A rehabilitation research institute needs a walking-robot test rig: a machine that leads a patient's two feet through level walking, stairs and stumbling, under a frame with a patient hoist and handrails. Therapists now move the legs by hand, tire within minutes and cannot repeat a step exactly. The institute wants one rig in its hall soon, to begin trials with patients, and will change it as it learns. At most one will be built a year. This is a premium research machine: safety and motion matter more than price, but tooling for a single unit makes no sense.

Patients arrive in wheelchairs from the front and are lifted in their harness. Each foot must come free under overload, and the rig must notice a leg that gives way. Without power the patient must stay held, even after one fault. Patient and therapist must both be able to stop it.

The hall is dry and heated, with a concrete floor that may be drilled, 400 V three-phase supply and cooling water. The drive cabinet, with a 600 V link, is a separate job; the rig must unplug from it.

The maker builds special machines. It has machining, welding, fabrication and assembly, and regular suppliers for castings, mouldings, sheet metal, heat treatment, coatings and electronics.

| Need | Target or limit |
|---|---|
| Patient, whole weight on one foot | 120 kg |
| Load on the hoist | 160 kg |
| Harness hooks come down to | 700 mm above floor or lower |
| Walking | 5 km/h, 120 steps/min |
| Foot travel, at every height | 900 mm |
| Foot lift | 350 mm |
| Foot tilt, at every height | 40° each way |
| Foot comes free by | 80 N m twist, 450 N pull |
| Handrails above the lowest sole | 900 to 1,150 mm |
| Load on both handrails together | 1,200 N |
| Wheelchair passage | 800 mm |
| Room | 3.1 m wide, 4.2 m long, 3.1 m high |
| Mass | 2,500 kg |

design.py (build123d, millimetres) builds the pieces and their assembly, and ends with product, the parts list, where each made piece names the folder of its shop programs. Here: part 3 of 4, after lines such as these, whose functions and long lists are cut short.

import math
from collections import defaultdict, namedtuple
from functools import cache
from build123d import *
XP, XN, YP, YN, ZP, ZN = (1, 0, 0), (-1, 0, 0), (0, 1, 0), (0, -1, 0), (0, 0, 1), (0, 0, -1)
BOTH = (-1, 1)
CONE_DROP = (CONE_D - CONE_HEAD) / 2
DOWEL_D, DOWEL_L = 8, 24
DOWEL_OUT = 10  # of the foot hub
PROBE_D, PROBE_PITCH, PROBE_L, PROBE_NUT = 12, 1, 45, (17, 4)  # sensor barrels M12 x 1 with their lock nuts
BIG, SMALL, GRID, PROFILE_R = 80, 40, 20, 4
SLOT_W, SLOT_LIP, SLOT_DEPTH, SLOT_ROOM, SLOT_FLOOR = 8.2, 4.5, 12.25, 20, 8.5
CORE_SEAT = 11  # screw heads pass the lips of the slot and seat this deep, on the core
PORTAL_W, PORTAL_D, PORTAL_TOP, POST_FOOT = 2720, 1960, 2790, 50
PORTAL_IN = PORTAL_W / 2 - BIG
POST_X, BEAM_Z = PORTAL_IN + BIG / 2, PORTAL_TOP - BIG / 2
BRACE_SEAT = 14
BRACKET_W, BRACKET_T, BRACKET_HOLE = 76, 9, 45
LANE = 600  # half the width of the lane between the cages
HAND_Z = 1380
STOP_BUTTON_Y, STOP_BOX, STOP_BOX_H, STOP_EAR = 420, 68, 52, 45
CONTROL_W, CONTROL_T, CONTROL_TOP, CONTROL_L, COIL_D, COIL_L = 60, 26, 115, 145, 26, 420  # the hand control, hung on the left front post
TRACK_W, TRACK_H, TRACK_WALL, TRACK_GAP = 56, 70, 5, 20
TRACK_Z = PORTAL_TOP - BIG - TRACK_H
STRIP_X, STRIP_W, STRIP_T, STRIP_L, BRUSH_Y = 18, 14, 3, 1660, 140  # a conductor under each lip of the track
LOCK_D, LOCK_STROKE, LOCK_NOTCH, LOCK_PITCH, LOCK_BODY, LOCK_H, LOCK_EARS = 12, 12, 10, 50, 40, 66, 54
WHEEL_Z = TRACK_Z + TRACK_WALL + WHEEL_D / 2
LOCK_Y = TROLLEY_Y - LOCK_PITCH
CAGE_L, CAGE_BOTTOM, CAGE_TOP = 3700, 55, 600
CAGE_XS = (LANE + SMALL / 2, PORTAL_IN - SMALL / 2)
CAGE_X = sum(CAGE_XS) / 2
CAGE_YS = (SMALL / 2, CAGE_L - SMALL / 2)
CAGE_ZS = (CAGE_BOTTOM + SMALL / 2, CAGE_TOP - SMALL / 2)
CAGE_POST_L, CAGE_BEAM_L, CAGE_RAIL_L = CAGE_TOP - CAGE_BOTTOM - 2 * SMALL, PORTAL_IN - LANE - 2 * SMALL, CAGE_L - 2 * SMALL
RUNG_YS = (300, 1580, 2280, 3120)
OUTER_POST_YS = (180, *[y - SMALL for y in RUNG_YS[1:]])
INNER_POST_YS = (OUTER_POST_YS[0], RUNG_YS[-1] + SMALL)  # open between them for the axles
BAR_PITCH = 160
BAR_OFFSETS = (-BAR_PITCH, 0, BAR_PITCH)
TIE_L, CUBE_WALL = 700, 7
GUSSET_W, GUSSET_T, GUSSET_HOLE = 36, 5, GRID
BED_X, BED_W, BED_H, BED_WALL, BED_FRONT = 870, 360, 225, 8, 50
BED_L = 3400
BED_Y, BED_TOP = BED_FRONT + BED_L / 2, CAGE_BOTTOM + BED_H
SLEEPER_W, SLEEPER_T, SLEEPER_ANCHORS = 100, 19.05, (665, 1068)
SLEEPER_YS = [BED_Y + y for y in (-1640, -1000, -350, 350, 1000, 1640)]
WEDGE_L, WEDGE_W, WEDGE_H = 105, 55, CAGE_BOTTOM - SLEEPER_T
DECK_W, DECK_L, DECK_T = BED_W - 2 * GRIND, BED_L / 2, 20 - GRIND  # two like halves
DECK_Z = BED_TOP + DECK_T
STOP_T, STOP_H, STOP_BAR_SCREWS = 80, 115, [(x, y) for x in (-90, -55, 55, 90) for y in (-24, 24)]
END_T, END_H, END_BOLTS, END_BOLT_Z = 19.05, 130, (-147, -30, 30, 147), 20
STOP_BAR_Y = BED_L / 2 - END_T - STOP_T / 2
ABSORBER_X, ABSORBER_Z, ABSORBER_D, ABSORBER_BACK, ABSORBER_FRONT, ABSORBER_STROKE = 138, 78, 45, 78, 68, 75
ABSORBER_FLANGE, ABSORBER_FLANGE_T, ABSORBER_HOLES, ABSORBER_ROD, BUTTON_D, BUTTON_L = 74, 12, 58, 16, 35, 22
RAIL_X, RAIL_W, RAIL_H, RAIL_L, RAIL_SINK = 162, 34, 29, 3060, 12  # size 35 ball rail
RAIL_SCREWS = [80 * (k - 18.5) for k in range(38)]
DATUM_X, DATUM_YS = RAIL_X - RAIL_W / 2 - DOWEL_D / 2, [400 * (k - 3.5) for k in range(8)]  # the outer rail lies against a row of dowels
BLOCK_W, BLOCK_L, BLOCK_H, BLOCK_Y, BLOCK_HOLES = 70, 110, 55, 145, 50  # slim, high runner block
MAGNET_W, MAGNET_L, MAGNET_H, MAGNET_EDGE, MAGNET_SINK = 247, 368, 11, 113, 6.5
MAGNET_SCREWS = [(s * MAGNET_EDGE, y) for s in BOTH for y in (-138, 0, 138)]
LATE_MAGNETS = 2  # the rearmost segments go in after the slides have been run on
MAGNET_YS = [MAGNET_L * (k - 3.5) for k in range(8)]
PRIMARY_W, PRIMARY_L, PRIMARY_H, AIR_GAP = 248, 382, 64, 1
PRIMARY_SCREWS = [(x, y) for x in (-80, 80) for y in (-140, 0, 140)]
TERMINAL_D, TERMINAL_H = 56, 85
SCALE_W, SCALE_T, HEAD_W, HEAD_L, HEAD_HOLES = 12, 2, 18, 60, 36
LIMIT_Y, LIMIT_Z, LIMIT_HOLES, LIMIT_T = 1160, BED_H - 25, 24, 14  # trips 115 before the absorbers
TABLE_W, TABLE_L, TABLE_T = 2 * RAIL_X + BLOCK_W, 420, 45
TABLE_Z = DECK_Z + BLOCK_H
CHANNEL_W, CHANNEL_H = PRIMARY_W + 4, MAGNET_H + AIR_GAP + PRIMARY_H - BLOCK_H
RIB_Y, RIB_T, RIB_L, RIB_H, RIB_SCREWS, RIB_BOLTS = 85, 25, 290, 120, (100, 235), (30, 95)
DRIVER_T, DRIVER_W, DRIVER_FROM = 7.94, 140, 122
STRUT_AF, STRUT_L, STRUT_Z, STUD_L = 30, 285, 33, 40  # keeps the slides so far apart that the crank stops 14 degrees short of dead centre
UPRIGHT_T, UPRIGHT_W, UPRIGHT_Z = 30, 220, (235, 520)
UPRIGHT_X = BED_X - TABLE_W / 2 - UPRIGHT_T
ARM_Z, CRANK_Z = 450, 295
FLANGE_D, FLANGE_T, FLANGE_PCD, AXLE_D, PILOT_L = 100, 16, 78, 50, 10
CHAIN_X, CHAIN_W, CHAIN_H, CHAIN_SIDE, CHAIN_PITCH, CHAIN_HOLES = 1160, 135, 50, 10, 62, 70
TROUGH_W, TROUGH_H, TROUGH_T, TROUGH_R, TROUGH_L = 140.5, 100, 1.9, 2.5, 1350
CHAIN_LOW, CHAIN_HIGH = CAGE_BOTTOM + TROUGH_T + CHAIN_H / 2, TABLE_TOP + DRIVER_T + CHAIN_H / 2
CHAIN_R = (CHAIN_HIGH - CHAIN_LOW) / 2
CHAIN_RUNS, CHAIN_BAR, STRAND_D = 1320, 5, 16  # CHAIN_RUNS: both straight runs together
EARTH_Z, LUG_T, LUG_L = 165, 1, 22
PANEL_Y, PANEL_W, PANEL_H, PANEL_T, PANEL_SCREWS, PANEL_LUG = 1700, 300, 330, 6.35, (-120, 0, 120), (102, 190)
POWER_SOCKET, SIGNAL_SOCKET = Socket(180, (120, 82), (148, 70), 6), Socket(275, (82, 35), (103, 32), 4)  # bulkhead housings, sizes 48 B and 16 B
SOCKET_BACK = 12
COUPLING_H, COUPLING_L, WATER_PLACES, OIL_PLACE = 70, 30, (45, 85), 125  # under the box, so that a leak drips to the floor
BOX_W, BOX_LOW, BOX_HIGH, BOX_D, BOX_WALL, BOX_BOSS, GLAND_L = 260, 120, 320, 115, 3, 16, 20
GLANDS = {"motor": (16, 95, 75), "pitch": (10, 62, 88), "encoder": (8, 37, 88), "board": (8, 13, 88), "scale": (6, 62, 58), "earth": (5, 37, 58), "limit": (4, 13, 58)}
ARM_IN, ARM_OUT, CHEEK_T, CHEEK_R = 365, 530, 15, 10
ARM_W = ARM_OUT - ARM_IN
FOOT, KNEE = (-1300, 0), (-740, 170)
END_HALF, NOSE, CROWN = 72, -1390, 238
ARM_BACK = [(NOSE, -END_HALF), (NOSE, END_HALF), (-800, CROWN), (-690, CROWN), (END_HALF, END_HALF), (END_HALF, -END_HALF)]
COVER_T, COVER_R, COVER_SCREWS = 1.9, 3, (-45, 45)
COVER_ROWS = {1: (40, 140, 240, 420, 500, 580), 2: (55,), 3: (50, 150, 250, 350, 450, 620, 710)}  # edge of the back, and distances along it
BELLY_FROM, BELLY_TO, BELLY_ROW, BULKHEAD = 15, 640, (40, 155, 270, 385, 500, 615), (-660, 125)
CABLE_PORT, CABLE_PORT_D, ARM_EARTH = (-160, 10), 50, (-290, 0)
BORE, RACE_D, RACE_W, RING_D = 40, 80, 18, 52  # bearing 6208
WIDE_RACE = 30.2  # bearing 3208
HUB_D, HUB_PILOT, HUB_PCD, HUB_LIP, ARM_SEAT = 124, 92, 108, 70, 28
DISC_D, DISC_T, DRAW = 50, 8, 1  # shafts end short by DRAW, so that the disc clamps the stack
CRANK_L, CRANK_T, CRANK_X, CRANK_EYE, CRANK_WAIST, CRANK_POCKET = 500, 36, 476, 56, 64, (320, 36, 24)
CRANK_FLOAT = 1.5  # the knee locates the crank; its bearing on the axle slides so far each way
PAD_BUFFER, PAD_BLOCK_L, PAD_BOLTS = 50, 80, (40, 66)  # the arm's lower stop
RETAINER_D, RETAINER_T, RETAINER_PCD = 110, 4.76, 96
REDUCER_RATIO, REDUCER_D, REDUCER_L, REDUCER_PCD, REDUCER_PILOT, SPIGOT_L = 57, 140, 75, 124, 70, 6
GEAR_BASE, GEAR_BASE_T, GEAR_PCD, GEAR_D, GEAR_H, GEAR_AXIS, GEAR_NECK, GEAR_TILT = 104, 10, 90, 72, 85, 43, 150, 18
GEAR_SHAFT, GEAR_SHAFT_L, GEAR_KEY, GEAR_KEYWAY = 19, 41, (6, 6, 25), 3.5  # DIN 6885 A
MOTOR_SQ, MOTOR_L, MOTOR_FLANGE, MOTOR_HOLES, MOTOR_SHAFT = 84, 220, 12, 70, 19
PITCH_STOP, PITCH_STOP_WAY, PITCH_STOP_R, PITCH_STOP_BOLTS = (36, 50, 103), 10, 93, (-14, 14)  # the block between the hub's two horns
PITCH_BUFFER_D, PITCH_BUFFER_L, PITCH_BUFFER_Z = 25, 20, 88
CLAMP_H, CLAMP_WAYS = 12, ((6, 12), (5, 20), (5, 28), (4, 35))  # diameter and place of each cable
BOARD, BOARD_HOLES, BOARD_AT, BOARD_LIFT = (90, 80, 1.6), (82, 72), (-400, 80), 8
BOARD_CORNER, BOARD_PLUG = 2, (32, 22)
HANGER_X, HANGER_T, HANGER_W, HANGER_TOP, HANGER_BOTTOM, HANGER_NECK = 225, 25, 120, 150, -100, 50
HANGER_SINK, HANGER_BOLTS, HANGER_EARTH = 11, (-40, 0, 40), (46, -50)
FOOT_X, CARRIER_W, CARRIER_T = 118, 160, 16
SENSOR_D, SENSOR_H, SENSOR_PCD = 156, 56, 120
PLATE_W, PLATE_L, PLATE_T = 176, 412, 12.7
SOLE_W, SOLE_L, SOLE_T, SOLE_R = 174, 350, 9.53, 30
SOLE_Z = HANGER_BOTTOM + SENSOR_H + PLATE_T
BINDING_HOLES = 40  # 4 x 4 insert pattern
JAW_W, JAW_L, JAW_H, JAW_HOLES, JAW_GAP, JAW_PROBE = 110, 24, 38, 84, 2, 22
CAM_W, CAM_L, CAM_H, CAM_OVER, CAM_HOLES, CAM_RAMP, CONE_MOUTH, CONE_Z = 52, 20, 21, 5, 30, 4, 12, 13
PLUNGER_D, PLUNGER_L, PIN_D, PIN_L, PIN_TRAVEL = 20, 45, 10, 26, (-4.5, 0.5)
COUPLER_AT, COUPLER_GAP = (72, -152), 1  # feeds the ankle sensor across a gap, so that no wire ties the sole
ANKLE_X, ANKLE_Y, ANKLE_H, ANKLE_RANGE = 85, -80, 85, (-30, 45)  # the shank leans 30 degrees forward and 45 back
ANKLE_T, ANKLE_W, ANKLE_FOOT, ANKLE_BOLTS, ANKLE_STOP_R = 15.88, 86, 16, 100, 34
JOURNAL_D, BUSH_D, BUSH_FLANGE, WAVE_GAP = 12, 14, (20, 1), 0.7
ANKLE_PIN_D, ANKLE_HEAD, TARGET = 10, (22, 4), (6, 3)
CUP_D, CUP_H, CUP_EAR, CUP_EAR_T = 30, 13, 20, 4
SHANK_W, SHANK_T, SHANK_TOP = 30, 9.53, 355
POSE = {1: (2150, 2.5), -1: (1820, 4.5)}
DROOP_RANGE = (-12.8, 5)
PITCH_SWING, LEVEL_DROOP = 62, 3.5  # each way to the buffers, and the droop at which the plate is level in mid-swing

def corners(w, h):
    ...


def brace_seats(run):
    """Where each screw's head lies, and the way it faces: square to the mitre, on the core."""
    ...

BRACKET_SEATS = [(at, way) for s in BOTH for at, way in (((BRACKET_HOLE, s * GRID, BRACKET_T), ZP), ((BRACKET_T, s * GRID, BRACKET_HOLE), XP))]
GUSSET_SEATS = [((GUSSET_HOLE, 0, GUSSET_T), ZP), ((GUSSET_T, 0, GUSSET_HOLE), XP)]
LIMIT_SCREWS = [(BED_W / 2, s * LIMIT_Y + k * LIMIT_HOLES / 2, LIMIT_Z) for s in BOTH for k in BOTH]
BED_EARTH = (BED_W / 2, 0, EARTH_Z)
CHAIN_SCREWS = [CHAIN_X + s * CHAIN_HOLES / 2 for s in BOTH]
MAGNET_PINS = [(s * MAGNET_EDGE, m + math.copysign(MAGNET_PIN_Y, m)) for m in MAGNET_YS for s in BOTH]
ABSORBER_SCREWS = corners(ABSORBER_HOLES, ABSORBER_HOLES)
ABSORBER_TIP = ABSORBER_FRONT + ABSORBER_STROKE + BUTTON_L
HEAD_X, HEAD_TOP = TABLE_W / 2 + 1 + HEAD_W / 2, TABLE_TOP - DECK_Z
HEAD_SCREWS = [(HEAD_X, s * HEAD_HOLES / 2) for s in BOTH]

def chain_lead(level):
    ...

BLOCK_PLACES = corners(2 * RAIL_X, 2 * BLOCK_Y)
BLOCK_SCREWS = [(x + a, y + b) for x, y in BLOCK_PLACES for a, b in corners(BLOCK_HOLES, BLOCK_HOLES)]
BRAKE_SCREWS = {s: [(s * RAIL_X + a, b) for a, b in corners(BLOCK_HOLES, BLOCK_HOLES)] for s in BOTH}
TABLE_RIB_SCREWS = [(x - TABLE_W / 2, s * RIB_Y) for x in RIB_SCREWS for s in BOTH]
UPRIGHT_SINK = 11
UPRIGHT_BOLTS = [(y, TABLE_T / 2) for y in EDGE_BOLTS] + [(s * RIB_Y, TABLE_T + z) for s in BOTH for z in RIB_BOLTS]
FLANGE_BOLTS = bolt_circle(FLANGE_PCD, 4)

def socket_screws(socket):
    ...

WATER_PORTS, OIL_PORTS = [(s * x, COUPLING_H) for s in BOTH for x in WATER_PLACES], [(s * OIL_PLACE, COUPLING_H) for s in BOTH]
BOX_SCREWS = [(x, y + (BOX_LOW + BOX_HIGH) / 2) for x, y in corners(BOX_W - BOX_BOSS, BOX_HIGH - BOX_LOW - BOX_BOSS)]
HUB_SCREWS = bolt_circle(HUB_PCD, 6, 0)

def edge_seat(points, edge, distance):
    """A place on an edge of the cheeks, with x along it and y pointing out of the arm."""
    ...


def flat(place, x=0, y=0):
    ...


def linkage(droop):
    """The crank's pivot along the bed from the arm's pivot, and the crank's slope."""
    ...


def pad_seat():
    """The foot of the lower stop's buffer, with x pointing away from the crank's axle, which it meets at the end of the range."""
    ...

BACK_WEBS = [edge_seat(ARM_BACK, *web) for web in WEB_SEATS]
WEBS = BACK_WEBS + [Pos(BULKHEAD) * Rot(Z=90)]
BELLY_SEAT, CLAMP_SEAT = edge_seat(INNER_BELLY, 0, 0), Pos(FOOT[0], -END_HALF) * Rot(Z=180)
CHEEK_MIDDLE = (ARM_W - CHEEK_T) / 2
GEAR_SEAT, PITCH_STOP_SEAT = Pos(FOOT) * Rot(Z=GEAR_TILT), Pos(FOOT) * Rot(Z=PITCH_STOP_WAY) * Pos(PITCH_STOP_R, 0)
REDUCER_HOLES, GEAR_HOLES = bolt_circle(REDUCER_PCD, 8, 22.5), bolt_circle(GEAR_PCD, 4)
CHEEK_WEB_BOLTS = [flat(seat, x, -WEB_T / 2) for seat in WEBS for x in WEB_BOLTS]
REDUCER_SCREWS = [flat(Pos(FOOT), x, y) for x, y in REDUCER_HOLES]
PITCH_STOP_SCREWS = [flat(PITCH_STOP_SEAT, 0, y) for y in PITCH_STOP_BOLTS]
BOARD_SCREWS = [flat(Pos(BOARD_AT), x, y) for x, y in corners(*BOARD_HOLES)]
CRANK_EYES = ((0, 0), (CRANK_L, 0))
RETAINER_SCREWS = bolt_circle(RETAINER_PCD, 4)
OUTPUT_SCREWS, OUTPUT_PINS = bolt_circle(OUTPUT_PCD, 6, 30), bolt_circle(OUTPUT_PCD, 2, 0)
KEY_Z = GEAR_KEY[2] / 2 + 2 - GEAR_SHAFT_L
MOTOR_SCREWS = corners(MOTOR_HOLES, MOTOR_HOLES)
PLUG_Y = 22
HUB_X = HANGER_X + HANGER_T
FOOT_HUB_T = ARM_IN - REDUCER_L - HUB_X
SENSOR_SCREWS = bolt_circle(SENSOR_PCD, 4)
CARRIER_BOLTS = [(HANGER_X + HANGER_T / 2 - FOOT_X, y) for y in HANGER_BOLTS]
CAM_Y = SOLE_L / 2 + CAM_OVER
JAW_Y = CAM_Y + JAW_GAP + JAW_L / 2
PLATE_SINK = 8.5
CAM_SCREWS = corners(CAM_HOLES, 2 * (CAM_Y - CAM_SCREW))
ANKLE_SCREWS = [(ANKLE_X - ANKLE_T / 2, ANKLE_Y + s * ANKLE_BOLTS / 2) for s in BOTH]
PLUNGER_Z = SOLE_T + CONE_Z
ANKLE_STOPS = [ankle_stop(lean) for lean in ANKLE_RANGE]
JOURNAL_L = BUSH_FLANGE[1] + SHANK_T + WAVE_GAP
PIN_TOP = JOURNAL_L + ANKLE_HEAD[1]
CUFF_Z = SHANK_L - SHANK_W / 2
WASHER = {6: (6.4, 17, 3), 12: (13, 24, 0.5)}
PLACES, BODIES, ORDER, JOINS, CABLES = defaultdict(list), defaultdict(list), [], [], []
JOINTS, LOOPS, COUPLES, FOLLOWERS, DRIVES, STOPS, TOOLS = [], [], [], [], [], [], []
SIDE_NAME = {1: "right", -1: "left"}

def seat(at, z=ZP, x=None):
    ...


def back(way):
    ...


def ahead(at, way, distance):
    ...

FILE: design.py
class Bench:
    """Places copies in a frame of its own, on one side and one body, and notes each step of assembly."""

    def __init__(self, side=1, body="frame", frame=Location(), steps=ORDER):
        self.side, self.body, self.frame, self.steps = side, body, frame, steps

    def on(self, place=Location(), body=None):
        return Bench(self.side, body or self.body, self.frame * place, self.steps)

    def aside(self, place=Location(), body=None):
        return Bench(self.side, body or self.body, self.frame * place, [])

    def mirrored(self, v):
        return [round(self.side * v.X, 6), round(v.Y, 6), round(v.Z, 6)]

    def point(self, *at):
        return self.mirrored((self.frame * Pos(*at)).position)

    def way(self, way):
        return self.mirrored(((self.frame * Pos(way)).position - self.frame.position).normalized())

    def copy(self, piece, place=Location(), even="y"):
        """even: the axis in which the piece is symmetric, so that it serves the left side too."""
        plane = Plane(self.frame * place)
        x, z = plane.x_dir, plane.z_dir
        if self.side < 0:
            x, z = {"x": (-x, z), "y": (x, z), "z": (x, -z), "diagonal": (plane.y_dir, z)}[even]
        PLACES[piece].append(seat(*(Vector(self.side * v.X, v.Y, v.Z) for v in (plane.origin, z, x))))
        BODIES[self.body].append(f"{piece}-{len(PLACES[piece])}")
        return BODIES[self.body][-1]

    def step(self, names, come=ZP, travel=100, **how):
        self.steps.append({"put": names, **(how or {"from": self.way(come), "travel": travel})})
        return names

    def put(self, piece, places=(Location(),), come=ZP, travel=100, even="y", **how):
        return self.step([self.copy(piece, place, even) for place in places], come, travel, **how)

    def screw(self, d, length, points, up=ZP, travel=0, **how):
        return self.put(f"Screw M{d}x{length}", [seat(at, up) for at in points], up, travel or length + 20, **how)

    def flush_screw(self, length, points, up=ZP, travel=0):
        return self.put(f"Countersunk screw M8x{length}", [seat(ahead(at, up, -CONE_DROP), up) for at in points], up, travel or length + 20)

    def core_screw(self, length, points, up=ZP):
        return self.flush_screw(length, [ahead(at, up, -CORE_SEAT) for at in points], up, length + 30)

    def dowels(self, points, way, holder):
        """Pressed in from the side that they stand out of."""
        pins = self.put("Dowel", [seat(at, way) for at in points], way, DOWEL_L + 10)
        JOINS.extend([pin, holder, "press"] for pin in pins)
        return pins

    def mount(self, group, come=ZP, travel=100):
        name = group.steps[0]["put"][0].lstrip("@") + " group"
        ORDER.append({"group": name, "steps": group.steps})
        self.step(["@" + name], come, travel)

    def member(self, piece, length, place=Location(), come=ZP):
        """A profile, with the slot nuts that are slid in from its end; gives the list that takes them."""
        self.put(piece, [place], come)
        return self.on(place).step([], ZP, length + 30)

    def fasten(self, nuts, at, up, along, clamped, length, flush=False, **how):
        """A screw through a flange into a slot nut."""
        nuts.append(self.copy("Slot nut", seat(ahead(at, up, -clamped - SLOT_LIP), up, along)))
        if flush:
            self.flush_screw(length, [at], up, 70)
        else:
            self.screw(8, length, [at], up, 120 if clamped == BRACKET_T else 60, **how)

    def bracket(self, at, x, z, x_nuts, z_nuts, small=False):
        corner = self.on(seat(at, z, x))
        corner.put("Corner gusset" if small else "Angle bracket", come=(1, 0, 1), travel=60)
        for spot, up in GUSSET_SEATS if small else BRACKET_SEATS:
            corner.fasten(*((x_nuts, spot, up, XP) if up == ZP else (z_nuts, spot, up, ZP)), *((GUSSET_T, 16) if small else (BRACKET_T, 20)))

    def brace(self, piece, run, at, out, come, post_nuts, beam_nuts):
        """From a post's face at 45 degrees up to a beam's underside."""
        rise, across = Vector(out) + Vector(ZP), Vector(out) - Vector(ZP)
        self.put(piece, [seat(at, rise, across)], come, 100)
        for nuts, (spot, up), along in zip((post_nuts, beam_nuts), brace_seats(run), ((-1, 0, 1), (1, 0, 1))):
            self.on(seat(at, rise, across)).fasten(nuts, spot, up, along, BRACE_SEAT, 25, flush=True)

    def bearing(self, place, come, inner_body, holder, kind="Bearing"):
        rings = self.step([self.copy(f"{kind} outer ring", place), self.on(body=inner_body).copy(f"{kind} inner ring", place)], come, 60)
        JOINS.append([rings[0], holder, "press"])

    def disc(self, at, up):
        self.put("End disc", [seat(at, up)], up, 30)
        self.screw(12, 30, [ahead(at, up, DISC_T)], up)

    def earth(self, at, up, toward, length):
        """A lug under a screw of its own, on bare metal."""
        self.put("Earth lug", [seat(at, up, toward)], up, 20)
        self.screw(6, length, [ahead(at, up, LUG_T)], up)

    def run(self, *points):
        return [(self.body, self.point(*at)) for at in points]


def cable(d, points, finish="black rubber"):
    """Straight runs between the points, with a bend at each corner."""
    spots = [Vector(at) for _, at in points]
    ways = [(b - a).normalized() for a, b in zip(spots, spots[1:])]
    route = [(points[0][0], spots[0], ways[0])]
    for k in range(1, len(spots) - 1):
        lead = min(4.5 * d * max(math.tan(math.radians(ways[k - 1].get_angle(ways[k])) / 2), 0.5), *((0.95 if j in (0, len(spots) - 1) else 0.48) * (spots[k] - spots[j]).length for j in (k - 1, k + 1)))
        route += [(points[k][0], spots[k] - ways[k - 1] * lead, ways[k - 1]), (points[k][0], spots[k] + ways[k] * lead, ways[k])]
    route.append((points[-1][0], spots[-1], ways[-1]))
    CABLES.append({"d": d, "finish": finish, "through": [[body, [round(v, 2) for v in at], [round(v, 4) for v in way]] for body, at, way in route]})


def joint(name, kind, on, moves, at, axis, **more):
    JOINTS.append({"name": name, "type": kind, "on": on, "moves": moves, "at": at, "axis": axis, **more})


def lay_bed(bench):
    """The deck is welded on and drilled; its top and edges are then ground from end to end in one setting, true to the row of dowel holes."""
    anchors = [(x, y) for x in SLEEPER_ANCHORS for y in SLEEPER_YS]
    bench.put("Wedge mount", [Pos(x, y) * Rot(Z=180 * (x < BED_X)) for x, y in anchors])
    group = bench.aside()
    bed = group.on(Pos(BED_X, BED_Y, CAGE_BOTTOM))
    tube, = bed.put("Bed")
    halves = [bed.put("Rail deck", [Pos(0, 0, BED_H) * Rot(Z=90 - 90 * s)], even="x")[0] for s in BOTH]
    for piece in [*halves, *group.put("Sleeper", [Pos(CAGE_X, y, WEDGE_H) for y in SLEEPER_YS], ZN)]:
        JOINS.append([piece, tube, "weld"])  # MAG, stress relieved
    bench.mount(group)
    bench.put("Floor anchor", [Pos(x, y, CAGE_BOTTOM) for x, y in anchors])
    bed = bench.on(Pos(BED_X, BED_Y, CAGE_BOTTOM))
    bed.put("Limit switch", [seat((BED_W / 2, s * LIMIT_Y, LIMIT_Z), XP, ZP) for s in BOTH], XP, 30)
    bed.screw(5, 25, [ahead(at, XP, LIMIT_T) for at in LIMIT_SCREWS], XP)
    bed.earth(BED_EARTH, XP, ZN, 12)
    deck = bench.on(Pos(BED_X, BED_Y, DECK_Z))
    for s, half in zip(BOTH, halves):
        deck.dowels([(x, y, -DECK_T) for x, y in MAGNET_PINS + [(DATUM_X, y) for y in DATUM_YS] if s * y > 0], ZP, half)
    # The inner rail is set parallel to the outer one with a dial gauge
    deck.put("Guide rail", [Pos(s * RAIL_X, 0) for s in BOTH])
    deck.screw(8, 35, [(s * RAIL_X, y, RAIL_H - RAIL_SINK) for s in BOTH for y in RAIL_SCREWS])
    tape, = deck.put("Linear scale", [seat((DECK_W / 2, 0, -DECK_T / 2), XP, ZP)], XP, 20)
    JOINS.extend([tape, half, "glue"] for half in halves)
    bench.put("Chain trough", [Pos(CHAIN_X, sum(ys) / 2, CAGE_BOTTOM) for ys in (SLEEPER_YS[:3:2], SLEEPER_YS[3::2])])
    bench.screw(6, 16, [(x, y, CAGE_BOTTOM + TROUGH_T) for x in CHAIN_SCREWS for y in SLEEPER_YS[::5]])


def lay_magnets(bench, ys):
    deck = bench.on(Pos(BED_X, BED_Y, DECK_Z))
    magnets = deck.put("Magnet segment", [Pos(0, y) for y in ys])
    deck.screw(6, 16, [(x, y + m, MAGNET_H - MAGNET_SINK) for m in ys for x, y in MAGNET_SCREWS])
    return magnets


def lay_corners(group, z, up):
    """Corner cubes on the ends of two rails."""
    for y, inward in zip(CAGE_YS, (YP, YN)):
        places = [seat((x, y, z), up, across if Vector(up).cross(Vector(across)) == Vector(inward) else inward) for x, across in zip(CAGE_XS, (XP, XN))]
        group.put("Corner cube", places, back(inward), 60, "diagonal")
        cube_screws(group, [(x, y, z) for x in CAGE_XS], inward)


def cube_screws(bench, centres, way):
    bench.flush_screw(25, [ahead(at, way, SMALL / 2 - CUBE_WALL) for at in centres], back(way), 70)


def cage_posts():
    return [(x, y) for x, ys in zip(CAGE_XS, (INNER_POST_YS, OUTER_POST_YS)) for y in ys], [(x, y) for x in CAGE_XS for y in CAGE_YS]


PANEL_SEAT = seat((PORTAL_IN, PANEL_Y, CAGE_BOTTOM), XP, YP)


def lay_cage_base(bench):
    group, z, (between, corner) = bench.aside(), CAGE_ZS[0], cage_posts()
    rail_nuts = group.member("Outer bottom rail", CAGE_RAIL_L, seat((CAGE_XS[1], SMALL, z), YP, ZP))
    group.put("Inner bottom rail", [seat((CAGE_XS[0], SMALL, z), YP, ZP)])
    lay_corners(group, z, ZP)
    group.put("Cage sill", [seat((LANE + SMALL, y, z), XP, ZP) for y in CAGE_YS])
    for x, way in zip(CAGE_XS, (XP, XN)):
        cube_screws(group, [(x, y, z) for y in CAGE_YS], way)
    group.put("Cage post", [Pos(x, y, z + SMALL / 2) for x, y in between + corner])
    cube_screws(group, [(x, y, z) for x, y in corner], ZP)
    group.core_screw(50, [(x, y, CAGE_BOTTOM) for x, y in between], ZN)
    bench.mount(group, ZP, 400)
    bench.core_screw(45, [(x, y, CAGE_BOTTOM + SMALL) for x in CAGE_XS for y in SLEEPER_YS])
    panel = bench.aside(PANEL_SEAT)
    panel.put("Connector panel", even="x")
    for piece, socket in (("Bulkhead socket", POWER_SOCKET), ("Signal socket", SIGNAL_SOCKET)):
        panel.put(piece, [Pos(0, socket.height, PANEL_T)], even="x")
        panel.screw(socket.screw, 12, [(x, y, PANEL_T + GUSSET_T) for x, y in socket_screws(socket)])
    for piece, ports, size in (("Hose coupling", WATER_PORTS, 16), ("Oil coupling", OIL_PORTS, 12)):
        panel.put(piece, [Pos(x, y, PANEL_T) for x, y in ports])
        panel.put(f"Nut M{size}", [seat((x, y, 0), ZN) for x, y in ports], ZN, 50)
    for s in BOTH:
        panel.earth((s * PANEL_LUG[0], PANEL_LUG[1], 0), ZN, YN, 8)
    panel.put("Terminal box", come=ZN, travel=40, even="x")
    panel.screw(6, 20, [(x, y, PANEL_T) for x, y in BOX_SCREWS])
    bench.mount(panel, XP, BOX_D + 30)
    for x in PANEL_SCREWS:
        bench.on(panel.frame).fasten(rail_nuts, (x, SMALL / 2, PANEL_T), ZP, XP, PANEL_T, 18)


def lay_cage_top(bench):
    """Gives the slot nuts of the outer rail."""
    z, (between, corner) = CAGE_ZS[1], cage_posts()
    post_nuts = bench.step([], ZP, 60)
    group = bench.aside()
    rail_nuts = group.member("Outer top rail", CAGE_RAIL_L, seat((CAGE_XS[1], SMALL, z), YP, ZP))
    for k in range(4):
        x = CAGE_XS[1] - (k + 1) * BAR_PITCH
        group.put("Cage rung", [seat((x + SMALL / 2, y, z), XP, ZP) for y in RUNG_YS], XN)
        group.put("Cage bar" if k < 3 else "Inner top rail", [seat((x, SMALL, z), YP, ZP)], XN)
    group.put("Tie rod", [seat((CAGE_X + TIE_L / 2, y, z), XP) for y in RUNG_YS], XP, TIE_L + 20)
    for x, out in ((LANE, XN), (PORTAL_IN, XP)):
        group.put("Washer M6", [seat((x, y, z), out) for y in RUNG_YS], out, 30)
        group.put("Nut M6", [seat(ahead((x, y, z), out, WASHER[6][2]), out) for y in RUNG_YS], out, 30)
    beam_nuts = []
    for y, out in zip(CAGE_YS, (YN, YP)):
        beam = group.aside(seat((LANE + SMALL, y, z), XP, out))
        beam_nuts.append(beam.member("Cage beam", CAGE_BEAM_L))
        group.mount(beam, out)
        group.core_screw(50, [ahead((CAGE_X + x, y, z), out, SMALL / 2) for x in BAR_OFFSETS], out)
    lay_corners(group, z, ZN)
    for x, way in zip(CAGE_XS, (XP, XN)):
        cube_screws(group, [(x, y, z) for y in CAGE_YS], way)
    bench.mount(group, ZP, 200)
    cube_screws(bench, [(x, y, z) for x, y in corner], ZN)
    bench.core_screw(50, [(x, y, CAGE_TOP) for x, y in between])
    for y, nuts in zip(CAGE_YS, beam_nuts):
        for x, inward in zip(CAGE_XS, (XP, XN)):
            bench.bracket(ahead((x, y, CAGE_TOP - SMALL), inward, SMALL / 2), inward, ZN, nuts, post_nuts, small=True)
    return rail_nuts


def lay_slide(bench, y, axle, axle_z):
    """A table on four runner blocks, with its motor, two brakes, read head and axle; gives table and primary.
    It runs on from the rear, where the track is still bare, so that the rails carry the magnets' pull from the first."""
    group = bench.aside(Pos(BED_X, y, TABLE_Z))
    table, = group.put("Slide table")
    group.put("Slide rib", [seat((-TABLE_W / 2, s * RIB_Y, TABLE_T), YN, XP) for s in BOTH], even="z")
    group.flush_screw(45, [(x, y, CHANNEL_H) for x, y in TABLE_RIB_SCREWS], ZN)
    primary, = group.put("Motor primary", [Pos(0, 0, CHANNEL_H - PRIMARY_H)], ZN, 160)
    group.screw(8, 35, [(x, y, TABLE_T) for x, y in PRIMARY_SCREWS])
    upright = group.on(seat((-TABLE_W / 2, 0, 0), XN, YN))
    upright.put("Axle upright", even="x")
    upright.screw(10, 40, [(x, y, UPRIGHT_T - UPRIGHT_SINK) for x, y in UPRIGHT_BOLTS])
    group.put("Runner block", [Pos(*at, -BLOCK_H) for at in BLOCK_PLACES], ZN, 30)
    group.put("Rail brake", [Pos(s * RAIL_X, 0, -BLOCK_H) for s in BOTH], ZN, 30)
    group.screw(8, 55, [(x, y, TABLE_T) for x, y in BLOCK_SCREWS + BRAKE_SCREWS[-1]])
    group.put("Chain driver", [Pos(0, 0, TABLE_T)])
    group.screw(8, 65, [(x, y, TABLE_T + DRIVER_T) for x, y in BRAKE_SCREWS[1]])
    group.put("Read head", [Pos(0, 0, -BLOCK_H)], ZN, 130)
    group.screw(6, 20, [(x, y, TABLE_T + DRIVER_T) for x, y in HEAD_SCREWS])
    bench.mount(group, YP, BED_FRONT + BED_L + TABLE_L / 2 - y)
    flange = bench.on(upright.frame * Pos(0, axle_z - TABLE_Z, UPRIGHT_T))
    flange.put(axle)
    flange.screw(10, 40, [(x, y, FLANGE_T) for x, y in FLANGE_BOLTS], travel=UPRIGHT_X - ARM_IN + 60)
    return table, primary


def lay_strut(slide, y):
    face = slide.on(seat((BED_X, y - TABLE_L / 2, TABLE_Z + STRUT_Z), YN, XP))
    face.put("Stud", [Pos(0, 0, STUD_L / 2)], ZP, 50)
    face.put("Buffer strut", travel=50)
    face.put("Buffer", [Pos(0, 0, STRUT_L)], ZP, 30)


def lay_end_stops(bench, name):
    """Two absorbers of 1300 J take the 1700 J of an unbraked module at 4 m/s; gives a rod of each end."""
    rods = []
    for turn, which in ((0, "front"), (180, "rear")):
        end = bench.on(Pos(BED_X, BED_Y, DECK_Z) * Rot(Z=turn) * Pos(0, -STOP_BAR_Y))
        group = end.aside()
        group.put("Stop bar", even="x")
        for k, s in enumerate(BOTH, 1):
            body = group.on(seat((s * ABSORBER_X, STOP_T / 2, ABSORBER_Z), YP, XP))
            piston = body.on(body=f"{name} {which} absorber {k}")
            pair = body.step([body.copy("Absorber body"), piston.copy("Absorber rod")])
            body.screw(8, 30, [(x, y, ABSORBER_FLANGE_T) for x, y in ABSORBER_SCREWS])
            joint(piston.body, "slide", "frame", piston.body, body.point(0, 0, ABSORBER_FRONT), body.way(ZN), range=[0, ABSORBER_STROKE], holds_by=pair)
        rods.append(pair[1])
        group.put("End plate", [seat((0, -STOP_T / 2, 0), YN, XP)], YN, 20, "x")
        group.screw(10, 40, [(x, -STOP_T / 2 - END_T, END_BOLT_Z) for x in END_BOLTS], YN)
        end.mount(group, ZP, 200)
        end.screw(12, 130, [(x, y, STOP_H) for x, y in STOP_BAR_SCREWS])
    return rods


def slide_places(side):
    y, droop = POSE[side]
    return {-1: y + linkage(droop)[0], 1: y}


def chain_places(slide, y, way):
    """The fixed end's place and the loop's bench for a slide at y; way: to which end of the bed the loop points."""
    fixed = SLEEPER_YS[2 if way < 0 else 3]
    centre = (fixed + y + way * CHAIN_RUNS) / 2
    return fixed, slide.on(seat((CHAIN_X, centre, CHAIN_LOW + CHAIN_R), (way, 0, 0), (0, way, 0)), slide.body.replace("slide", "chain"))


def lay_chain(bench, slide, y, way, travel):
    """The loop rolls along its trough at half the slide's speed."""
    fixed, loop = chain_places(slide, y, way)
    loop.put("Chain loop", come=YP, travel=500, even="z")
    ends = [holder.on(Pos(CHAIN_X, at, z - CHAIN_H / 2)) for holder, at, z in ((bench, fixed, CHAIN_LOW), (slide, y, CHAIN_HIGH))]
    for end, length, s in zip(ends, (20, 12), BOTH):
        path = [[0, 0, 150], [bench.side * 400, 0, 0]]
        end.put("Chain end", path=path)
        end.screw(6, length, [(k * CHAIN_HOLES / 2, 0, CHAIN_BAR) for k in BOTH], path=path)
        # The straight runs change their length; their side bands are strands without cross bars
        for x in (k * (CHAIN_W - CHAIN_SIDE) / 2 for k in BOTH):
            for z in (-STRAND_D, 0, STRAND_D):
                cable(STRAND_D, end.run((x, way * CHAIN_H / 2, CHAIN_H / 2 + z)) + loop.run((-chain_lead(s), s * CHAIN_R + z, way * x)), CHAIN_FINISH)
    joint(loop.body, "slide", "frame", loop.body, loop.point(0, -CHAIN_R, 0), YP, range=[end / 2 for end in travel], lifts_off=True)
    # The chain's own straight runs push and pull its loop, which rolls and does not slide
    COUPLES.append({"follows": loop.body, "drive": slide.body, "ratio": 0.5, "cable": True})

def lay_hub(bench, shaft_body):
    group = bench.aside(Pos(0, 0, ARM_IN))
    hub, = group.put("Arm hub")
    group.bearing(Pos(0, 0, ARM_SEAT - RACE_W), ZN, shaft_body, hub)
    group.on(body=shaft_body).put("Arm sleeve", [Pos(0, 0, ARM_SEAT)], ZP, ARM_W)
    group.bearing(Pos(0, 0, ARM_W - ARM_SEAT), ZP, shaft_body, hub)
    return group


def lay_pitch_drive(inner, foot, name):
    """Reducer and pitch stop on the cheek's lane side, bevel gearbox and motor inside; gives the two buffers and the motor's bench."""
    face, pinion_body = ARM_IN + CHEEK_T, f"{name} pinion"
    reducer = inner.on(Pos(FOOT) * seat((0, 0, ARM_IN), ZN, XP))
    _, flange, shaft = reducer.step([reducer.copy("Reducer case"), foot.copy("Reducer output", seat((ARM_IN, 0, 0), XN, YP)), reducer.on(Rot(Z=-GEAR_TILT), pinion_body).copy("Reducer input")], ZP, 30)
    inner.screw(8, 30, [(x, y, face) for x, y in REDUCER_SCREWS])
    stop = inner.on(PITCH_STOP_SEAT * seat((0, 0, ARM_IN), ZN, XP))
    stop.put("Pitch stop", travel=30)
    inner.screw(10, 40, [(x, y, face) for x, y in PITCH_STOP_SCREWS])
    buffers = [stop.put("Pitch buffer", [seat((0, s * PITCH_STOP[1] / 2, PITCH_BUFFER_Z), (0, s, 0))], (0, s, 0), 20)[0] for s in BOTH]

    gear = inner.aside(GEAR_SEAT * Pos(0, 0, face))
    output, motor = gear.on(body=pinion_body), gear.on(seat((GEAR_NECK, 0, GEAR_AXIS), XP, ZP))
    rotor = motor.on(body=f"{name} rotor")
    _, wheel, pinion = gear.step([gear.copy("Gearbox case"), output.copy("Gearbox output"), rotor.copy("Gearbox input")])
    stator, armature = motor.step([motor.copy("Pitch motor"), rotor.copy("Pitch rotor")], ZP, 60)
    JOINS.append([armature, pinion, "press"])  # the gearbox's own clamping hub
    motor.screw(6, 25, [(x, y, MOTOR_FLANGE) for x, y in MOTOR_SCREWS])
    output.put("Gearbox key", [seat((GEAR_SHAFT / 2 - GEAR_KEYWAY, 0, KEY_Z), XP, ZP)], XP, 20)
    inner.mount(gear, ZP, 60)
    inner.on(GEAR_SEAT * Pos(0, 0, face)).screw(6, 20, [(x, y, GEAR_BASE_T) for x, y in GEAR_HOLES], travel=GEAR_H)
    joint(pinion_body, "hinge", inner.body, pinion_body, gear.point(0, 0, 0), XP)
    joint(rotor.body, "hinge", inner.body, rotor.body, motor.point(0, 0, 0), motor.way(ZP))
    COUPLES.append({"follows": pinion_body, "drive": f"{name} pitch", "ratio": -REDUCER_RATIO, "between": [shaft, flange], "unit": True})
    COUPLES.append({"follows": rotor.body, "drive": pinion_body, "ratio": 1, "between": [pinion, wheel], "unit": True})
    # 5 N m x 57 x 0.81; the patient on the sole's end asks 226 N m in gait, and the brake's 7 N m make 400
    DRIVES.append({"joint": f"{name} pitch", "by": [stator, armature], "rated": 230, "peak": 300, "speed": 500, "brake": True})
    return buffers, motor


def lay_arm(bench, name, arm_slide, crank_slide):
    """Outer half, crank, inner half, belly plate, cover; gives the arm's, the motor's and the foot's bench, and the pitch buffers."""
    y, droop = POSE[bench.side]
    reach, slope = linkage(droop)
    arm = bench.on(Pos(0, y, ARM_Z) * Rot(X=droop) * seat((0, 0, 0), XP, YP), f"{name} arm")
    foot = bench.on(Pos((arm.frame * Pos(FOOT)).position), f"{name} foot")
    outer = arm.aside()
    outer.put("Outer cheek", [Pos(0, 0, ARM_OUT - CHEEK_T / 2)], even="z")
    outer.put("Grommet", [Pos(*CABLE_PORT, ARM_OUT - CHEEK_T / 2)], ZP, 30)
    outer.mount(lay_hub(outer, arm_slide.body), ZN, 40)
    outer.put("Arm web", [place * Pos(0, 0, ARM_IN + ARM_W / 2) for place in WEBS], ZN, 40, "z")
    outer.screw(8, 30, [(x, y, ARM_OUT) for x, y in HUB_SCREWS + CHEEK_WEB_BOLTS])
    outer.put("Knee pin", [seat((*KNEE, ARM_OUT), ZN)], ZN, 40)
    outer.disc((*KNEE, ARM_OUT), ZP)
    pad = outer.on(pad_seat() * Pos(0, 0, ARM_OUT + PAD_BUFFER / 2))
    pad.put("Pad block", travel=30)
    pad.screw(12, 65, [(x, 0, PAD_BUFFER / 2) for x in PAD_BOLTS])
    lower_stop, = pad.put("Arm buffer", [seat((0, 0, 0), XN)], XN, 30)
    arm.mount(outer, ZN, 260)
    arm.on(body=arm_slide.body).disc((0, 0, ARM_IN + ARM_SEAT - RACE_W), ZN)

    crank = bench.aside(Pos(CRANK_X + CRANK_T, y + reach, CRANK_Z) * Rot(X=slope) * seat((0, 0, 0), XN, YP), f"{name} crank")
    link, = crank.put("Crank")
    for eye, body in zip(CRANK_EYES, (crank_slide.body, arm.body)):
        crank.bearing(Pos(*eye, CRANK_T - WIDE_RACE), ZP, body, link, "Crank bearing")
    crank.put("Bearing retainer", [Pos(*eye, CRANK_T) for eye in CRANK_EYES], ZP, 20)
    crank.screw(6, 16, [(x + a, b, CRANK_T + RETAINER_T) for x, _ in CRANK_EYES for a, b in RETAINER_SCREWS])
    arm.mount(crank, ZN, 180)
    bench.on(crank.frame, crank_slide.body).disc((0, 0, CRANK_T + CRANK_FLOAT), ZP)
    arm.put("Knee sleeve", [Pos(*KNEE, ARM_IN + CHEEK_T)], ZN, 120)

    inner, face = arm.aside(), ARM_IN + CHEEK_T
    inner.put("Inner cheek", [Pos(0, 0, ARM_IN + CHEEK_T / 2)], even="z")
    buffers, motor = lay_pitch_drive(inner, foot, name)
    inner.put("Board spacer", [Pos(x, y, face) for x, y in BOARD_SCREWS], ZP, 20)
    inner.put("Foot board", [Pos(*BOARD_AT, face + BOARD_LIFT)], ZP, 30)
    inner.screw(3, 20, [(x, y, face + BOARD_LIFT + BOARD[2]) for x, y in BOARD_SCREWS])
    inner.earth((*ARM_EARTH, face), ZP, XP, 12)
    arm.mount(inner, ZN, 120)
    arm.screw(8, 30, [(x, y, ARM_IN) for x, y in HUB_SCREWS + CHEEK_WEB_BOLTS], ZN)
    arm.disc((*KNEE, ARM_IN), ZN)
    clamp = arm.on(CLAMP_SEAT * Rot(Z=180) * Pos(0, 0, ARM_IN + CHEEK_T / 2))
    clamp.put("Cable clamp", come=YN, travel=20, even="x")
    clamp.screw(5, 25, [(0, -CLAMP_H, 0)], YN)
    middle = arm.on(Pos(0, 0, ARM_IN + ARM_W / 2))
    belly = middle.on(BELLY_SEAT * seat((0, 0, 0), YP, XP))
    belly.put("Belly plate", travel=20)
    belly.put("Button screw", [Pos(x, s * CHEEK_MIDDLE, COVER_T) for x in BELLY_ROW for s in BOTH], ZP, 30)
    middle.put("Arm cover", come=YP, travel=330, even="z")
    for place in BACK_WEBS:
        middle.on(place).screw(5, 12, [(0, COVER_T, z) for z in COVER_SCREWS], YP)
    for edge, row in COVER_ROWS.items():
        middle.on(edge_seat(ARM_BACK, edge, 0)).put("Button screw", [seat((x, COVER_T, s * CHEEK_MIDDLE), YP) for x in row for s in BOTH], YP, 30)

    swing = [linkage(end)[1] - slope for end in DROOP_RANGE[::-1]]
    joint(arm.body, "hinge", arm_slide.body, arm.body, arm.point(0, 0, ARM_IN + ARM_W / 2), XP, range=[end - droop for end in DROOP_RANGE])
    joint(crank.body, "hinge", crank_slide.body, crank.body, crank.point(0, 0, CRANK_T / 2), XP, range=[round(end, 1) for end in swing])
    LOOPS.append({"between": [crank.body, arm.body], "at": crank.point(CRANK_L, 0, CRANK_T / 2), "axis": XP})
    STOPS.append({"joint": arm.body, "at": DROOP_RANGE[1] - droop, "between": [lower_stop, f"Crank axle-{len(PLACES['Crank axle'])}"]})
    joint(f"{name} pitch", "hinge", arm.body, foot.body, foot.point(ARM_IN, 0, 0), XP, range=[droop - LEVEL_DROOP + s * PITCH_SWING for s in BOTH])
    return arm, motor, foot, buffers


def lay_foot(foot, name, buffers):
    """Hub, hanger, force sensor and footplate; gives the bench of the footplate's top."""
    hub = foot.aside(seat((HUB_X + FOOT_HUB_T / 2, 0, 0), XP, YP))
    horns, = hub.put("Foot hub", even="z")
    # The reducer's pilot locates the hub and one dowel clocks it; the hanger has no pilot, and takes two.
    # Six screws at 25 kN each grip with 800 N m, twice the brake's torque
    for out, pins in ((ZP, OUTPUT_PINS[:1]), (ZN, OUTPUT_PINS)):
        hub.dowels([ahead((x, y, 0), out, FOOT_HUB_T / 2 + DOWEL_OUT - DOWEL_L) for x, y in pins], out, horns)
    foot.mount(hub, XN, 60)
    STOPS.extend({"joint": f"{name} pitch", "at": POSE[foot.side][1] - LEVEL_DROOP - s * PITCH_SWING, "between": [horns, pad]} for s, pad in zip(BOTH[::-1], buffers))
    hanger = foot.on(seat((HANGER_X + HANGER_T / 2, 0, 0), XN, YN))
    hanger.put("Foot hanger", travel=30, even="x")
    hanger.screw(10, 70, [(x, y, HANGER_T / 2 - HANGER_SINK) for x, y in OUTPUT_SCREWS])
    foot.earth((HUB_X, *HANGER_EARTH), XP, ZN, 12)
    stack = foot.on(Pos(FOOT_X, 0, 0))
    stack.put("Sensor carrier", [Pos(0, 0, HANGER_BOTTOM - CARRIER_T / 2)], ZN, 30)
    stack.screw(10, 40, [(x, y, HANGER_BOTTOM - CARRIER_T) for x, y in CARRIER_BOLTS], ZN)
    stack.put("Force sensor", [Pos(0, 0, HANGER_BOTTOM)], ZP, 30, "x")
    stack.screw(8, 30, [(x, y, HANGER_BOTTOM - CARRIER_T) for x, y in SENSOR_SCREWS], ZN)
    top = stack.on(Pos(0, 0, SOLE_Z))
    top.put("Footplate", [Pos(0, 0, -PLATE_T / 2)], ZP, 30, "x")
    top.screw(8, 20, [(x, y, -PLATE_SINK) for x, y in SENSOR_SCREWS])
    top.put("Coupler base", [Pos(*COUPLER_AT, -COUPLER_GAP / 2)], ZN, 20)
    top.put("Release jaw", [seat((0, s * JAW_Y, 0), ZP, YN) for s in BOTH], ZP, 40, "x")
    top.screw(6, 50, [(x, y, JAW_H) for x, y in corners(JAW_HOLES, 2 * JAW_Y)])
    return top


def lay_sole(top, name):
    """The sole plate with all that is tied to the leg, and its release; gives the benches of the sole and the ankle sensor."""
    sole = top.aside(Pos(0, 0, SOLE_T), f"{name} release")
    plate, = sole.put("Sole plate", [Pos(0, 0, -SOLE_T / 2)], even="z")
    cams = sole.put("Release cam", [seat((0, s * CAM_Y, 0), (0, s, 0), (-s, 0, 0)) for s in BOTH], ZP, 30, "x")
    sole.screw(6, 30, [(x, y, CAM_H) for x, y in CAM_SCREWS])
    sole.put("Coupler remote", [seat((*COUPLER_AT, COUPLER_GAP / 2 - SOLE_T), ZN)], ZP, 20)
    ankle = sole.on(seat((ANKLE_X, ANKLE_Y, ANKLE_H), XP, YP))
    bracket, = ankle.put("Ankle bracket", [Pos(0, 0, -ANKLE_T / 2)], YP, 30, "z")
    sole.screw(6, 25, [(x, y, ANKLE_FOOT) for x, y in ANKLE_SCREWS], travel=ANKLE_H + 30)
    stops = ankle.dowels([(x, y, -ANKLE_T) for x, y in ANKLE_STOPS], ZP, bracket)
    shank = ankle.on(body=f"{name} ankle")
    link = shank.aside()
    bar, = link.put("Shank bar", [Pos(0, 0, BUSH_FLANGE[1] + SHANK_T / 2)], even="z")
    JOINS.append([*link.put("Ankle bush", come=ZN, travel=20), bar, "press"])
    link.put("Calf cuff", [seat((0, CUFF_Z, BUSH_FLANGE[1]), YP, ZP)], ZN, 20)
    link.screw(5, 12, [(0, CUFF_Z, BUSH_FLANGE[1] - 5)], ZN)
    shank.mount(link, ZP, 100)
    washer, = ankle.put("Wave washer", [Pos(0, 0, JOURNAL_L - (WAVE_GAP + WASHER[12][2]) / 2)], ZP, 20)
    pin, = ankle.put("Ankle pin", travel=40)
    JOINS.extend([[pin, bracket, "press"], [*ankle.put("Ankle magnet", [Pos(0, 0, PIN_TOP - TARGET[1])], ZP, 10), pin, "glue"]])
    cup = shank.on(Pos(0, 0, BUSH_FLANGE[1] + SHANK_T))
    cup.put("Ankle sensor", travel=20, even="x")
    cup.screw(4, 12, [(0, s * CUP_EAR, CUP_EAR_T) for s in BOTH])
    if top.side > 0:  # the left sole plate stands ready, without a binding
        sole.put("Shoe binding", come=ZP, travel=130, even="x")
        sole.screw(6, 12, [(x, y, 5) for x, y in corners(BINDING_HOLES, BINDING_HOLES)])
    top.mount(sole, ZP, 60)
    for s, which, cam in zip(BOTH, ("heel", "toe"), cams):
        mouth = top.on(seat((0, s * (CAM_Y + JAW_GAP), PLUNGER_Z), (0, -s, 0), XP))
        plunger = mouth.on(body=f"{name} {which} pin")
        _, nose = mouth.step([mouth.copy("Release plunger"), plunger.copy("Release pin")], ZN, 40)
        mouth.put("Release sensor", [Pos(JAW_PROBE, 0)], ZN, 40)
        joint(plunger.body, "slide", top.body, plunger.body, mouth.point(0, 0, 0), mouth.way(ZP), range=PIN_TRAVEL)
        FOLLOWERS.append({"joint": plunger.body, "between": [nose, cam], "toward": 1})
    joint(sole.body, "slide", top.body, sole.body, top.point(0, 0, 0), ZP, range=[0, JAW_H], comes_out=True, holds_by=[nose, cam])
    joint(shank.body, "hinge", sole.body, shank.body, ankle.point(0, 0, 0), XP, range=ANKLE_RANGE, holds_by=[washer, bar])
    STOPS.extend({"joint": shank.body, "at": end, "between": [bar, stop]} for end, stop in zip(ANKLE_RANGE, stops))
    TOOLS.append({"on": plate, "at": sole.point(0, 0, 0), "payload_kg": PATIENT_KG})
    return sole, cup


PATIENT_KG, HOIST_KG = 120, 160
POWER, SIGNAL, HOSE, EARTH, CHAIN_FINISH = "#8a8a8a plastic", "#404040 plastic", "#c8c8c8 plastic", "#7c8450 plastic", "#1c1c1c plastic"


def from_box(bench, gland, way, level=CHAIN_LOW):
    """From a socket, or an earth lug, down through a gland of the terminal box."""
    _, x, depth = GLANDS[gland]
    panel, down = bench.on(PANEL_SEAT), (way * x, level - CAGE_BOTTOM, -depth)
    if gland == "earth":
        lug = way * PANEL_LUG[0], PANEL_LUG[1] - LUG_L
        return panel.run((*lug, -3), (lug[0], lug[1] - 20, -3), (way * x, lug[1] - 20, -depth), down)
    socket, pin = POWER_SOCKET if gland in ("motor", "pitch") else SIGNAL_SOCKET, way * x / 2
    rise = socket.height + socket.cut[1] / 4
    return panel.run((pin, rise, PANEL_T - SOCKET_BACK), (way * x, rise, -depth), down)


def from_coupling(bench, place, way):
    return bench.on(PANEL_SEAT).run(*[(way * place, COUPLING_H, PANEL_T - COUPLING_L - k) for k in (0, 45)])


def through_chain(bench, slide, y, way, lane):
    """Through a chain to its moving end; both end brackets grip it."""
    fixed, loop = chain_places(slide, y, way)
    x = CHAIN_X + lane
    bend = [(CHAIN_R * math.sin(a), -CHAIN_R * math.cos(a), way * lane) for a in (math.pi * k / 8 for k in range(9))]
    return bench.run((x, fixed - way * 80, CHAIN_LOW)) + loop.run(*bend) + slide.run((x, y - way * CHAIN_H / 2, CHAIN_HIGH))


def lay_slide_cables(bench, slide, y, way):
    top, port = slide.on(Pos(BED_X, y, CHAIN_HIGH)), TABLE_Z - CHAIN_HIGH
    water_in, water_out, oil = (from_coupling(bench, place, way) for place in (*WATER_PLACES, OIL_PLACE))
    terminal = [flat(Rot(Z=-way * 22), TERMINAL_D / 2) + (lift,) for lift in (0, 16, -14)]
    for lane, d, finish, start, ends in (
        (0, 16, POWER, from_box(bench, "motor", way), [(RAIL_X, -way * 160, 40), terminal[0]]),
        (-25, 10, HOSE, water_in, [(RAIL_X, -way * 150, 22), terminal[1]]),
        (26, 10, HOSE, water_out, [(RAIL_X + 30, -way * 150, -14), (RAIL_X - 20, -way * 55, -14), terminal[2]]),
        (-14, 6, SIGNAL, from_box(bench, "scale", way), [(HEAD_X, -way * 130, -60), (HEAD_X, -way * HEAD_L / 2, -60)]),
        (37, 6, HOSE, oil, [(CHAIN_X - BED_X, -way * 130, 60), (RAIL_X, -way * 6, 60), (RAIL_X, -way * 6, port)]),
    ):
        cable(d, start + through_chain(bench, slide, y, way, lane) + top.run((CHAIN_X - BED_X + lane, -way * 160, 0), *ends), finish)
    cable(6, top.run((RAIL_X, way * 6, port), (RAIL_X, way * 6, 60), (0, way * 60, 60), (-RAIL_X, 0, 60), (-RAIL_X, 0, port)), HOSE)
    limit = BED_X + BED_W / 2 + LIMIT_T / 2, BED_Y + way * (LIMIT_Y - 20), CAGE_BOTTOM + LIMIT_Z
    cable(4, from_box(bench, "limit", way, LOW_RUN) + bench.run((limit[0], PANEL_Y + way * 120, LOW_RUN), (limit[0], PANEL_Y + way * 120, limit[2]), limit))


def lay_arm_cables(bench, slide, y, arm, motor):
    """Gives the board's bench and the arm's earth lug."""
    top, port = slide.on(Pos(0, y, CHAIN_HIGH)), arm.on(Pos(CABLE_PORT))
    board, lug = arm.on(Pos(*BOARD_AT, ARM_IN + CHEEK_T + BOARD_LIFT + BOARD[2] + 8)), arm.on(Pos(*ARM_EARTH, ARM_IN + CHEEK_T + 3) * Pos(LUG_L, 0))
    plugs = [arm.run((BULKHEAD[0] + 90, 52 - 6 * s, 430), (BULKHEAD[0] - 60, 52 - 6 * s, 430)) + motor.run((0, s * PLUG_Y, MOTOR_L + 70), (0, s * PLUG_Y, MOTOR_L + 18)) for s in BOTH]
    for lane, gland, finish, (along, up), depth, ends in (
        (-49, "pitch", POWER, (0, 11), 60, plugs[0]),
        (-37, "encoder", SIGNAL, (0, -11), 60, plugs[1]),
        (14, "board", SIGNAL, (-11, 0), 95, board.run((BOARD_PLUG[0], 0, 36), (BOARD_PLUG[0], 0, 0))),
        (46, "earth", EARTH, (11, 0), 140, lug.run((0, 0, 0))),
    ):
        across = top.run((CHAIN_X + lane, -185 + along, 40 + up), (UPRIGHT_X + 60, -185 + along, 40 + up))
        inside = port.run((along, up, ARM_OUT + 45), (along, up, ARM_OUT - depth))
        cable(GLANDS[gland][0], from_box(bench, gland, 1) + through_chain(bench, slide, y, 1, lane) + across + inside + ends, finish)
    return board, lug


def lay_foot_cables(arm, foot, board, lug, sole, cup):
    probe_x, probe_y, probe_z, low = FOOT_X + JAW_PROBE, CAM_Y + JAW_GAP + PROBE_L, SOLE_Z + PLUNGER_Z, HANGER_BOTTOM - 50
    plugs = [board.run((-BOARD_PLUG[0], arm.side * s * BOARD_PLUG[1], 0), (-BOARD_PLUG[0], arm.side * s * BOARD_PLUG[1], 34)) for s in (1, 0, -1)]
    sensor = foot.run((HUB_X + 20, 120, low), (FOOT_X, 150, HANGER_BOTTOM + 20), (FOOT_X, SENSOR_D / 2 + 15, HANGER_BOTTOM + 20))
    release = foot.run((HUB_X + 20, 130, low), (probe_x, probe_y + 22, SOLE_Z - 40), (probe_x, probe_y + 22, probe_z), (probe_x, probe_y, probe_z))
    coupler = foot.run((HUB_X, -110, low), (FOOT_X + COUPLER_AT[0], COUPLER_AT[1], low + 20), (FOOT_X + COUPLER_AT[0], COUPLER_AT[1], SOLE_Z - COUPLER_GAP / 2 - PROBE_L))
    hanger = foot.run((HUB_X + 6, HANGER_EARTH[0] + 14, low), (HUB_X + 3, HANGER_EARTH[0], HANGER_EARTH[1] - LUG_L))
    starts, clamp_y = (*plugs, lug.run((-LUG_L / 2, 0, 6), (-80, 10, 25))), -END_HALF - CLAMP_H / 2
    for k, ((d, z), start, ends, finish) in enumerate(zip(CLAMP_WAYS, starts, (sensor, release, coupler, hanger), (SIGNAL, SIGNAL, SIGNAL, EARTH))):
        lane = ARM_IN + CHEEK_T / 2 + z
        way_out = arm.run((-540, 25, lane + 8), (KNEE[0], 36, lane + 8), (-1080, -62, lane), (-1210, clamp_y, lane), (FOOT[0] - 60, clamp_y, lane))
        cable(d, start + way_out + foot.run((ARM_IN - 35 + 8 * k, -20, -200)) + ends, finish)
    edge, under = FOOT_X - SENSOR_D / 2 - 8, SOLE_Z - PLATE_T - 16
    link = [(probe_x, probe_y, probe_z), (probe_x, probe_y + 18, probe_z), (probe_x, probe_y + 18, under), (edge, 110, under)]
    cable(4, foot.run(*link, *[(x, -y, z) for x, y, z in link[::-1]]))
    tip = PROBE_L + COUPLER_GAP / 2 - SOLE_T
    cable(4, sole.run((*COUPLER_AT, tip), (*COUPLER_AT, tip + 22), (ANKLE_X + 24, ANKLE_Y - 50, ANKLE_H - 10)) + cup.run((-CUP_D / 2, 0, CUP_H - 4)))


LOW_RUN, BEHIND = CAGE_BOTTOM + SMALL + 14, PORTAL_D + 6


def lay_portal_cables(bench):
    """Bed's earth and stop button; on the right the hoist's supply and the trolley lock, on the left the hand control."""
    panel, bed_lug = bench.on(PANEL_SEAT), (BED_X + BED_W / 2 + 3, BED_Y, CAGE_BOTTOM + EARTH_Z - LUG_L)
    for s in BOTH:
        cable(5, panel.run((s * 45, POWER_SOCKET.height, PANEL_T - SOCKET_BACK), (s * 45, POWER_SOCKET.height, -30), (s * PANEL_LUG[0], PANEL_LUG[1] - LUG_L / 2 - 4, -30), (s * PANEL_LUG[0], PANEL_LUG[1] - LUG_L / 2 - 4, -6)), EARTH)
    cable(5, from_box(bench, "earth", -1, LOW_RUN) + bench.run((*bed_lug[:2], LOW_RUN), bed_lug), EARTH)
    rail_top, post_y = HAND_Z + BIG / 2 + 4, PORTAL_D - BIG - 8
    cable(8, from_box(bench, "encoder", -1, LOW_RUN) + bench.run((CAGE_XS[1] - 50, post_y, LOW_RUN), (POST_X, post_y, LOW_RUN), (POST_X, post_y, HAND_Z), (LANE + BIG + 6, post_y, HAND_Z), (LANE + BIG + 6, STOP_BUTTON_Y + 120, HAND_Z),
                                                                (LANE + BIG + 36, STOP_BUTTON_Y, rail_top + 12), (LANE + GRID + STOP_BOX / 2, STOP_BUTTON_Y, rail_top + 12)))
    if bench.side < 0:
        coil = POST_X + GRID + COIL_D / 2, -CONTROL_T - COIL_D / 2
        cable(8, from_box(bench, "board", -1, LOW_RUN) + bench.run((CAGE_XS[1] - 40, PANEL_Y - 240, LOW_RUN), (PORTAL_IN + 8, PANEL_Y - 240, LOW_RUN), (PORTAL_IN + 8, 200, LOW_RUN), (PORTAL_W / 2 + 6, BIG + 40, LOW_RUN),
                                                                  (PORTAL_W / 2 + 6, BIG / 2, LOW_RUN + 100), (PORTAL_W / 2 + 6, BIG / 2, HAND_Z - 20), (PORTAL_W / 2 + 16, coil[1], HAND_Z - 20), (*coil, HAND_Z - CONTROL_TOP)), HOSE)
        cable(COIL_D, bench.run((*coil, HAND_Z - CONTROL_TOP), (*coil, HAND_Z - CONTROL_TOP - COIL_L)))  # the coiled length of its cord
        cable(8, bench.run((*coil, HAND_Z - CONTROL_TOP - COIL_L), (POST_X + GRID, -CONTROL_T / 2, HAND_Z - CONTROL_TOP - CONTROL_L)))
        return
    strip_z, wall, lock = TRACK_Z - STRIP_T / 2, -TRACK_W / 2 - 6, TRACK_Z + TRACK_H + 40
    for gland, lane, ends in (("pitch", 7, [(STRIP_X, BEHIND + 30, BEAM_Z), (STRIP_X, BEHIND + 30, strip_z), (STRIP_X, PORTAL_D, strip_z)]),
                              ("board", -7, [(wall, BEHIND, BEAM_Z - 7), (wall, BEHIND, WHEEL_Z + 30), (wall, LOCK_Y + 50, WHEEL_Z + 30), (wall - 50, LOCK_Y, WHEEL_Z + 30), (wall - 50, LOCK_Y, lock), (-LOCK_BODY / 2, LOCK_Y, lock)])):
        rise = bench.run((CAGE_XS[1] - 70 - lane, BEHIND + 40, LOW_RUN), (POST_X + lane, BEHIND + 40, LOW_RUN), (POST_X + lane, BEHIND, LOW_RUN + 200), (POST_X + lane, BEHIND, BEAM_Z + lane), (200, BEHIND, BEAM_Z + lane))
        cable(GLANDS[gland][0], from_box(bench, gland, -1, LOW_RUN) + rise + bench.run(*ends))
    cable(5, bench.run((STRIP_X, BEHIND + 30, WHEEL_Z + 30), (-STRIP_X, BEHIND + 30, strip_z), (-STRIP_X, PORTAL_D, strip_z)))


def lay_module(side):
    bench, name, ys = Bench(side), SIDE_NAME[side], slide_places(side)
    lay_bed(bench)
    lay_cage_base(bench)
    magnets = lay_magnets(bench, MAGNET_YS[:-LATE_MAGNETS])
    slides = {way: (bench.on(body=f"{name} {kind} slide"), ys[way]) for way, kind in ((-1, "crank"), (1, "arm"))}
    parts = {way: lay_slide(*slides[way], axle, z) for way, axle, z in ((-1, "Crank axle", CRANK_Z), (1, "Arm axle", ARM_Z))}
    magnets = magnets + lay_magnets(bench, MAGNET_YS[-LATE_MAGNETS:])
    lay_strut(*slides[1])
    rods = lay_end_stops(bench, name)
    free = BED_L / 2 - END_T - STOP_T - ABSORBER_TIP - TABLE_L / 2
    for (way, (slide, y)), button in zip(slides.items(), rods):
        stop, far = BED_Y + way * free - y, BED_Y - way * (free + linkage(DROOP_RANGE[0])[0]) - y
        travel = sorted([round(stop, 2), round(far)])
        # The whole range needs both slides together: they stay 805 to 1180 apart, between the strut's buffer and the arm's
        joint(slide.body, "slide", "frame", slide.body, bench.point(BED_X, y, TABLE_Z), YP, range=travel)
        lay_chain(bench, slide, y, way, travel)
        STOPS.append({"joint": slide.body, "at": round(stop, 2), "between": [parts[way][0], button]})
        under = min(range(len(MAGNET_YS)), key=lambda k: abs(BED_Y + MAGNET_YS[k] - y))
        # The whole payload on one plate asks 3760 N at the arm's lowest; either of the slide's two brakes holds that alone
        DRIVES.append({"joint": slide.body, "by": [magnets[under], parts[way][1]], "rated": 3900, "peak": 10350, "speed": 4000, "brake": True})
        lay_slide_cables(bench, slide, y, way)
    arm, motor, foot, buffers = lay_arm(bench, name, slides[1][0], slides[-1][0])
    sole, cup = lay_sole(lay_foot(foot, name, buffers), name)
    lay_foot_cables(arm, foot, *lay_arm_cables(bench, *slides[1], arm, motor), sole, cup)
    lay_portal_cables(bench)
    return lay_cage_top(bench)
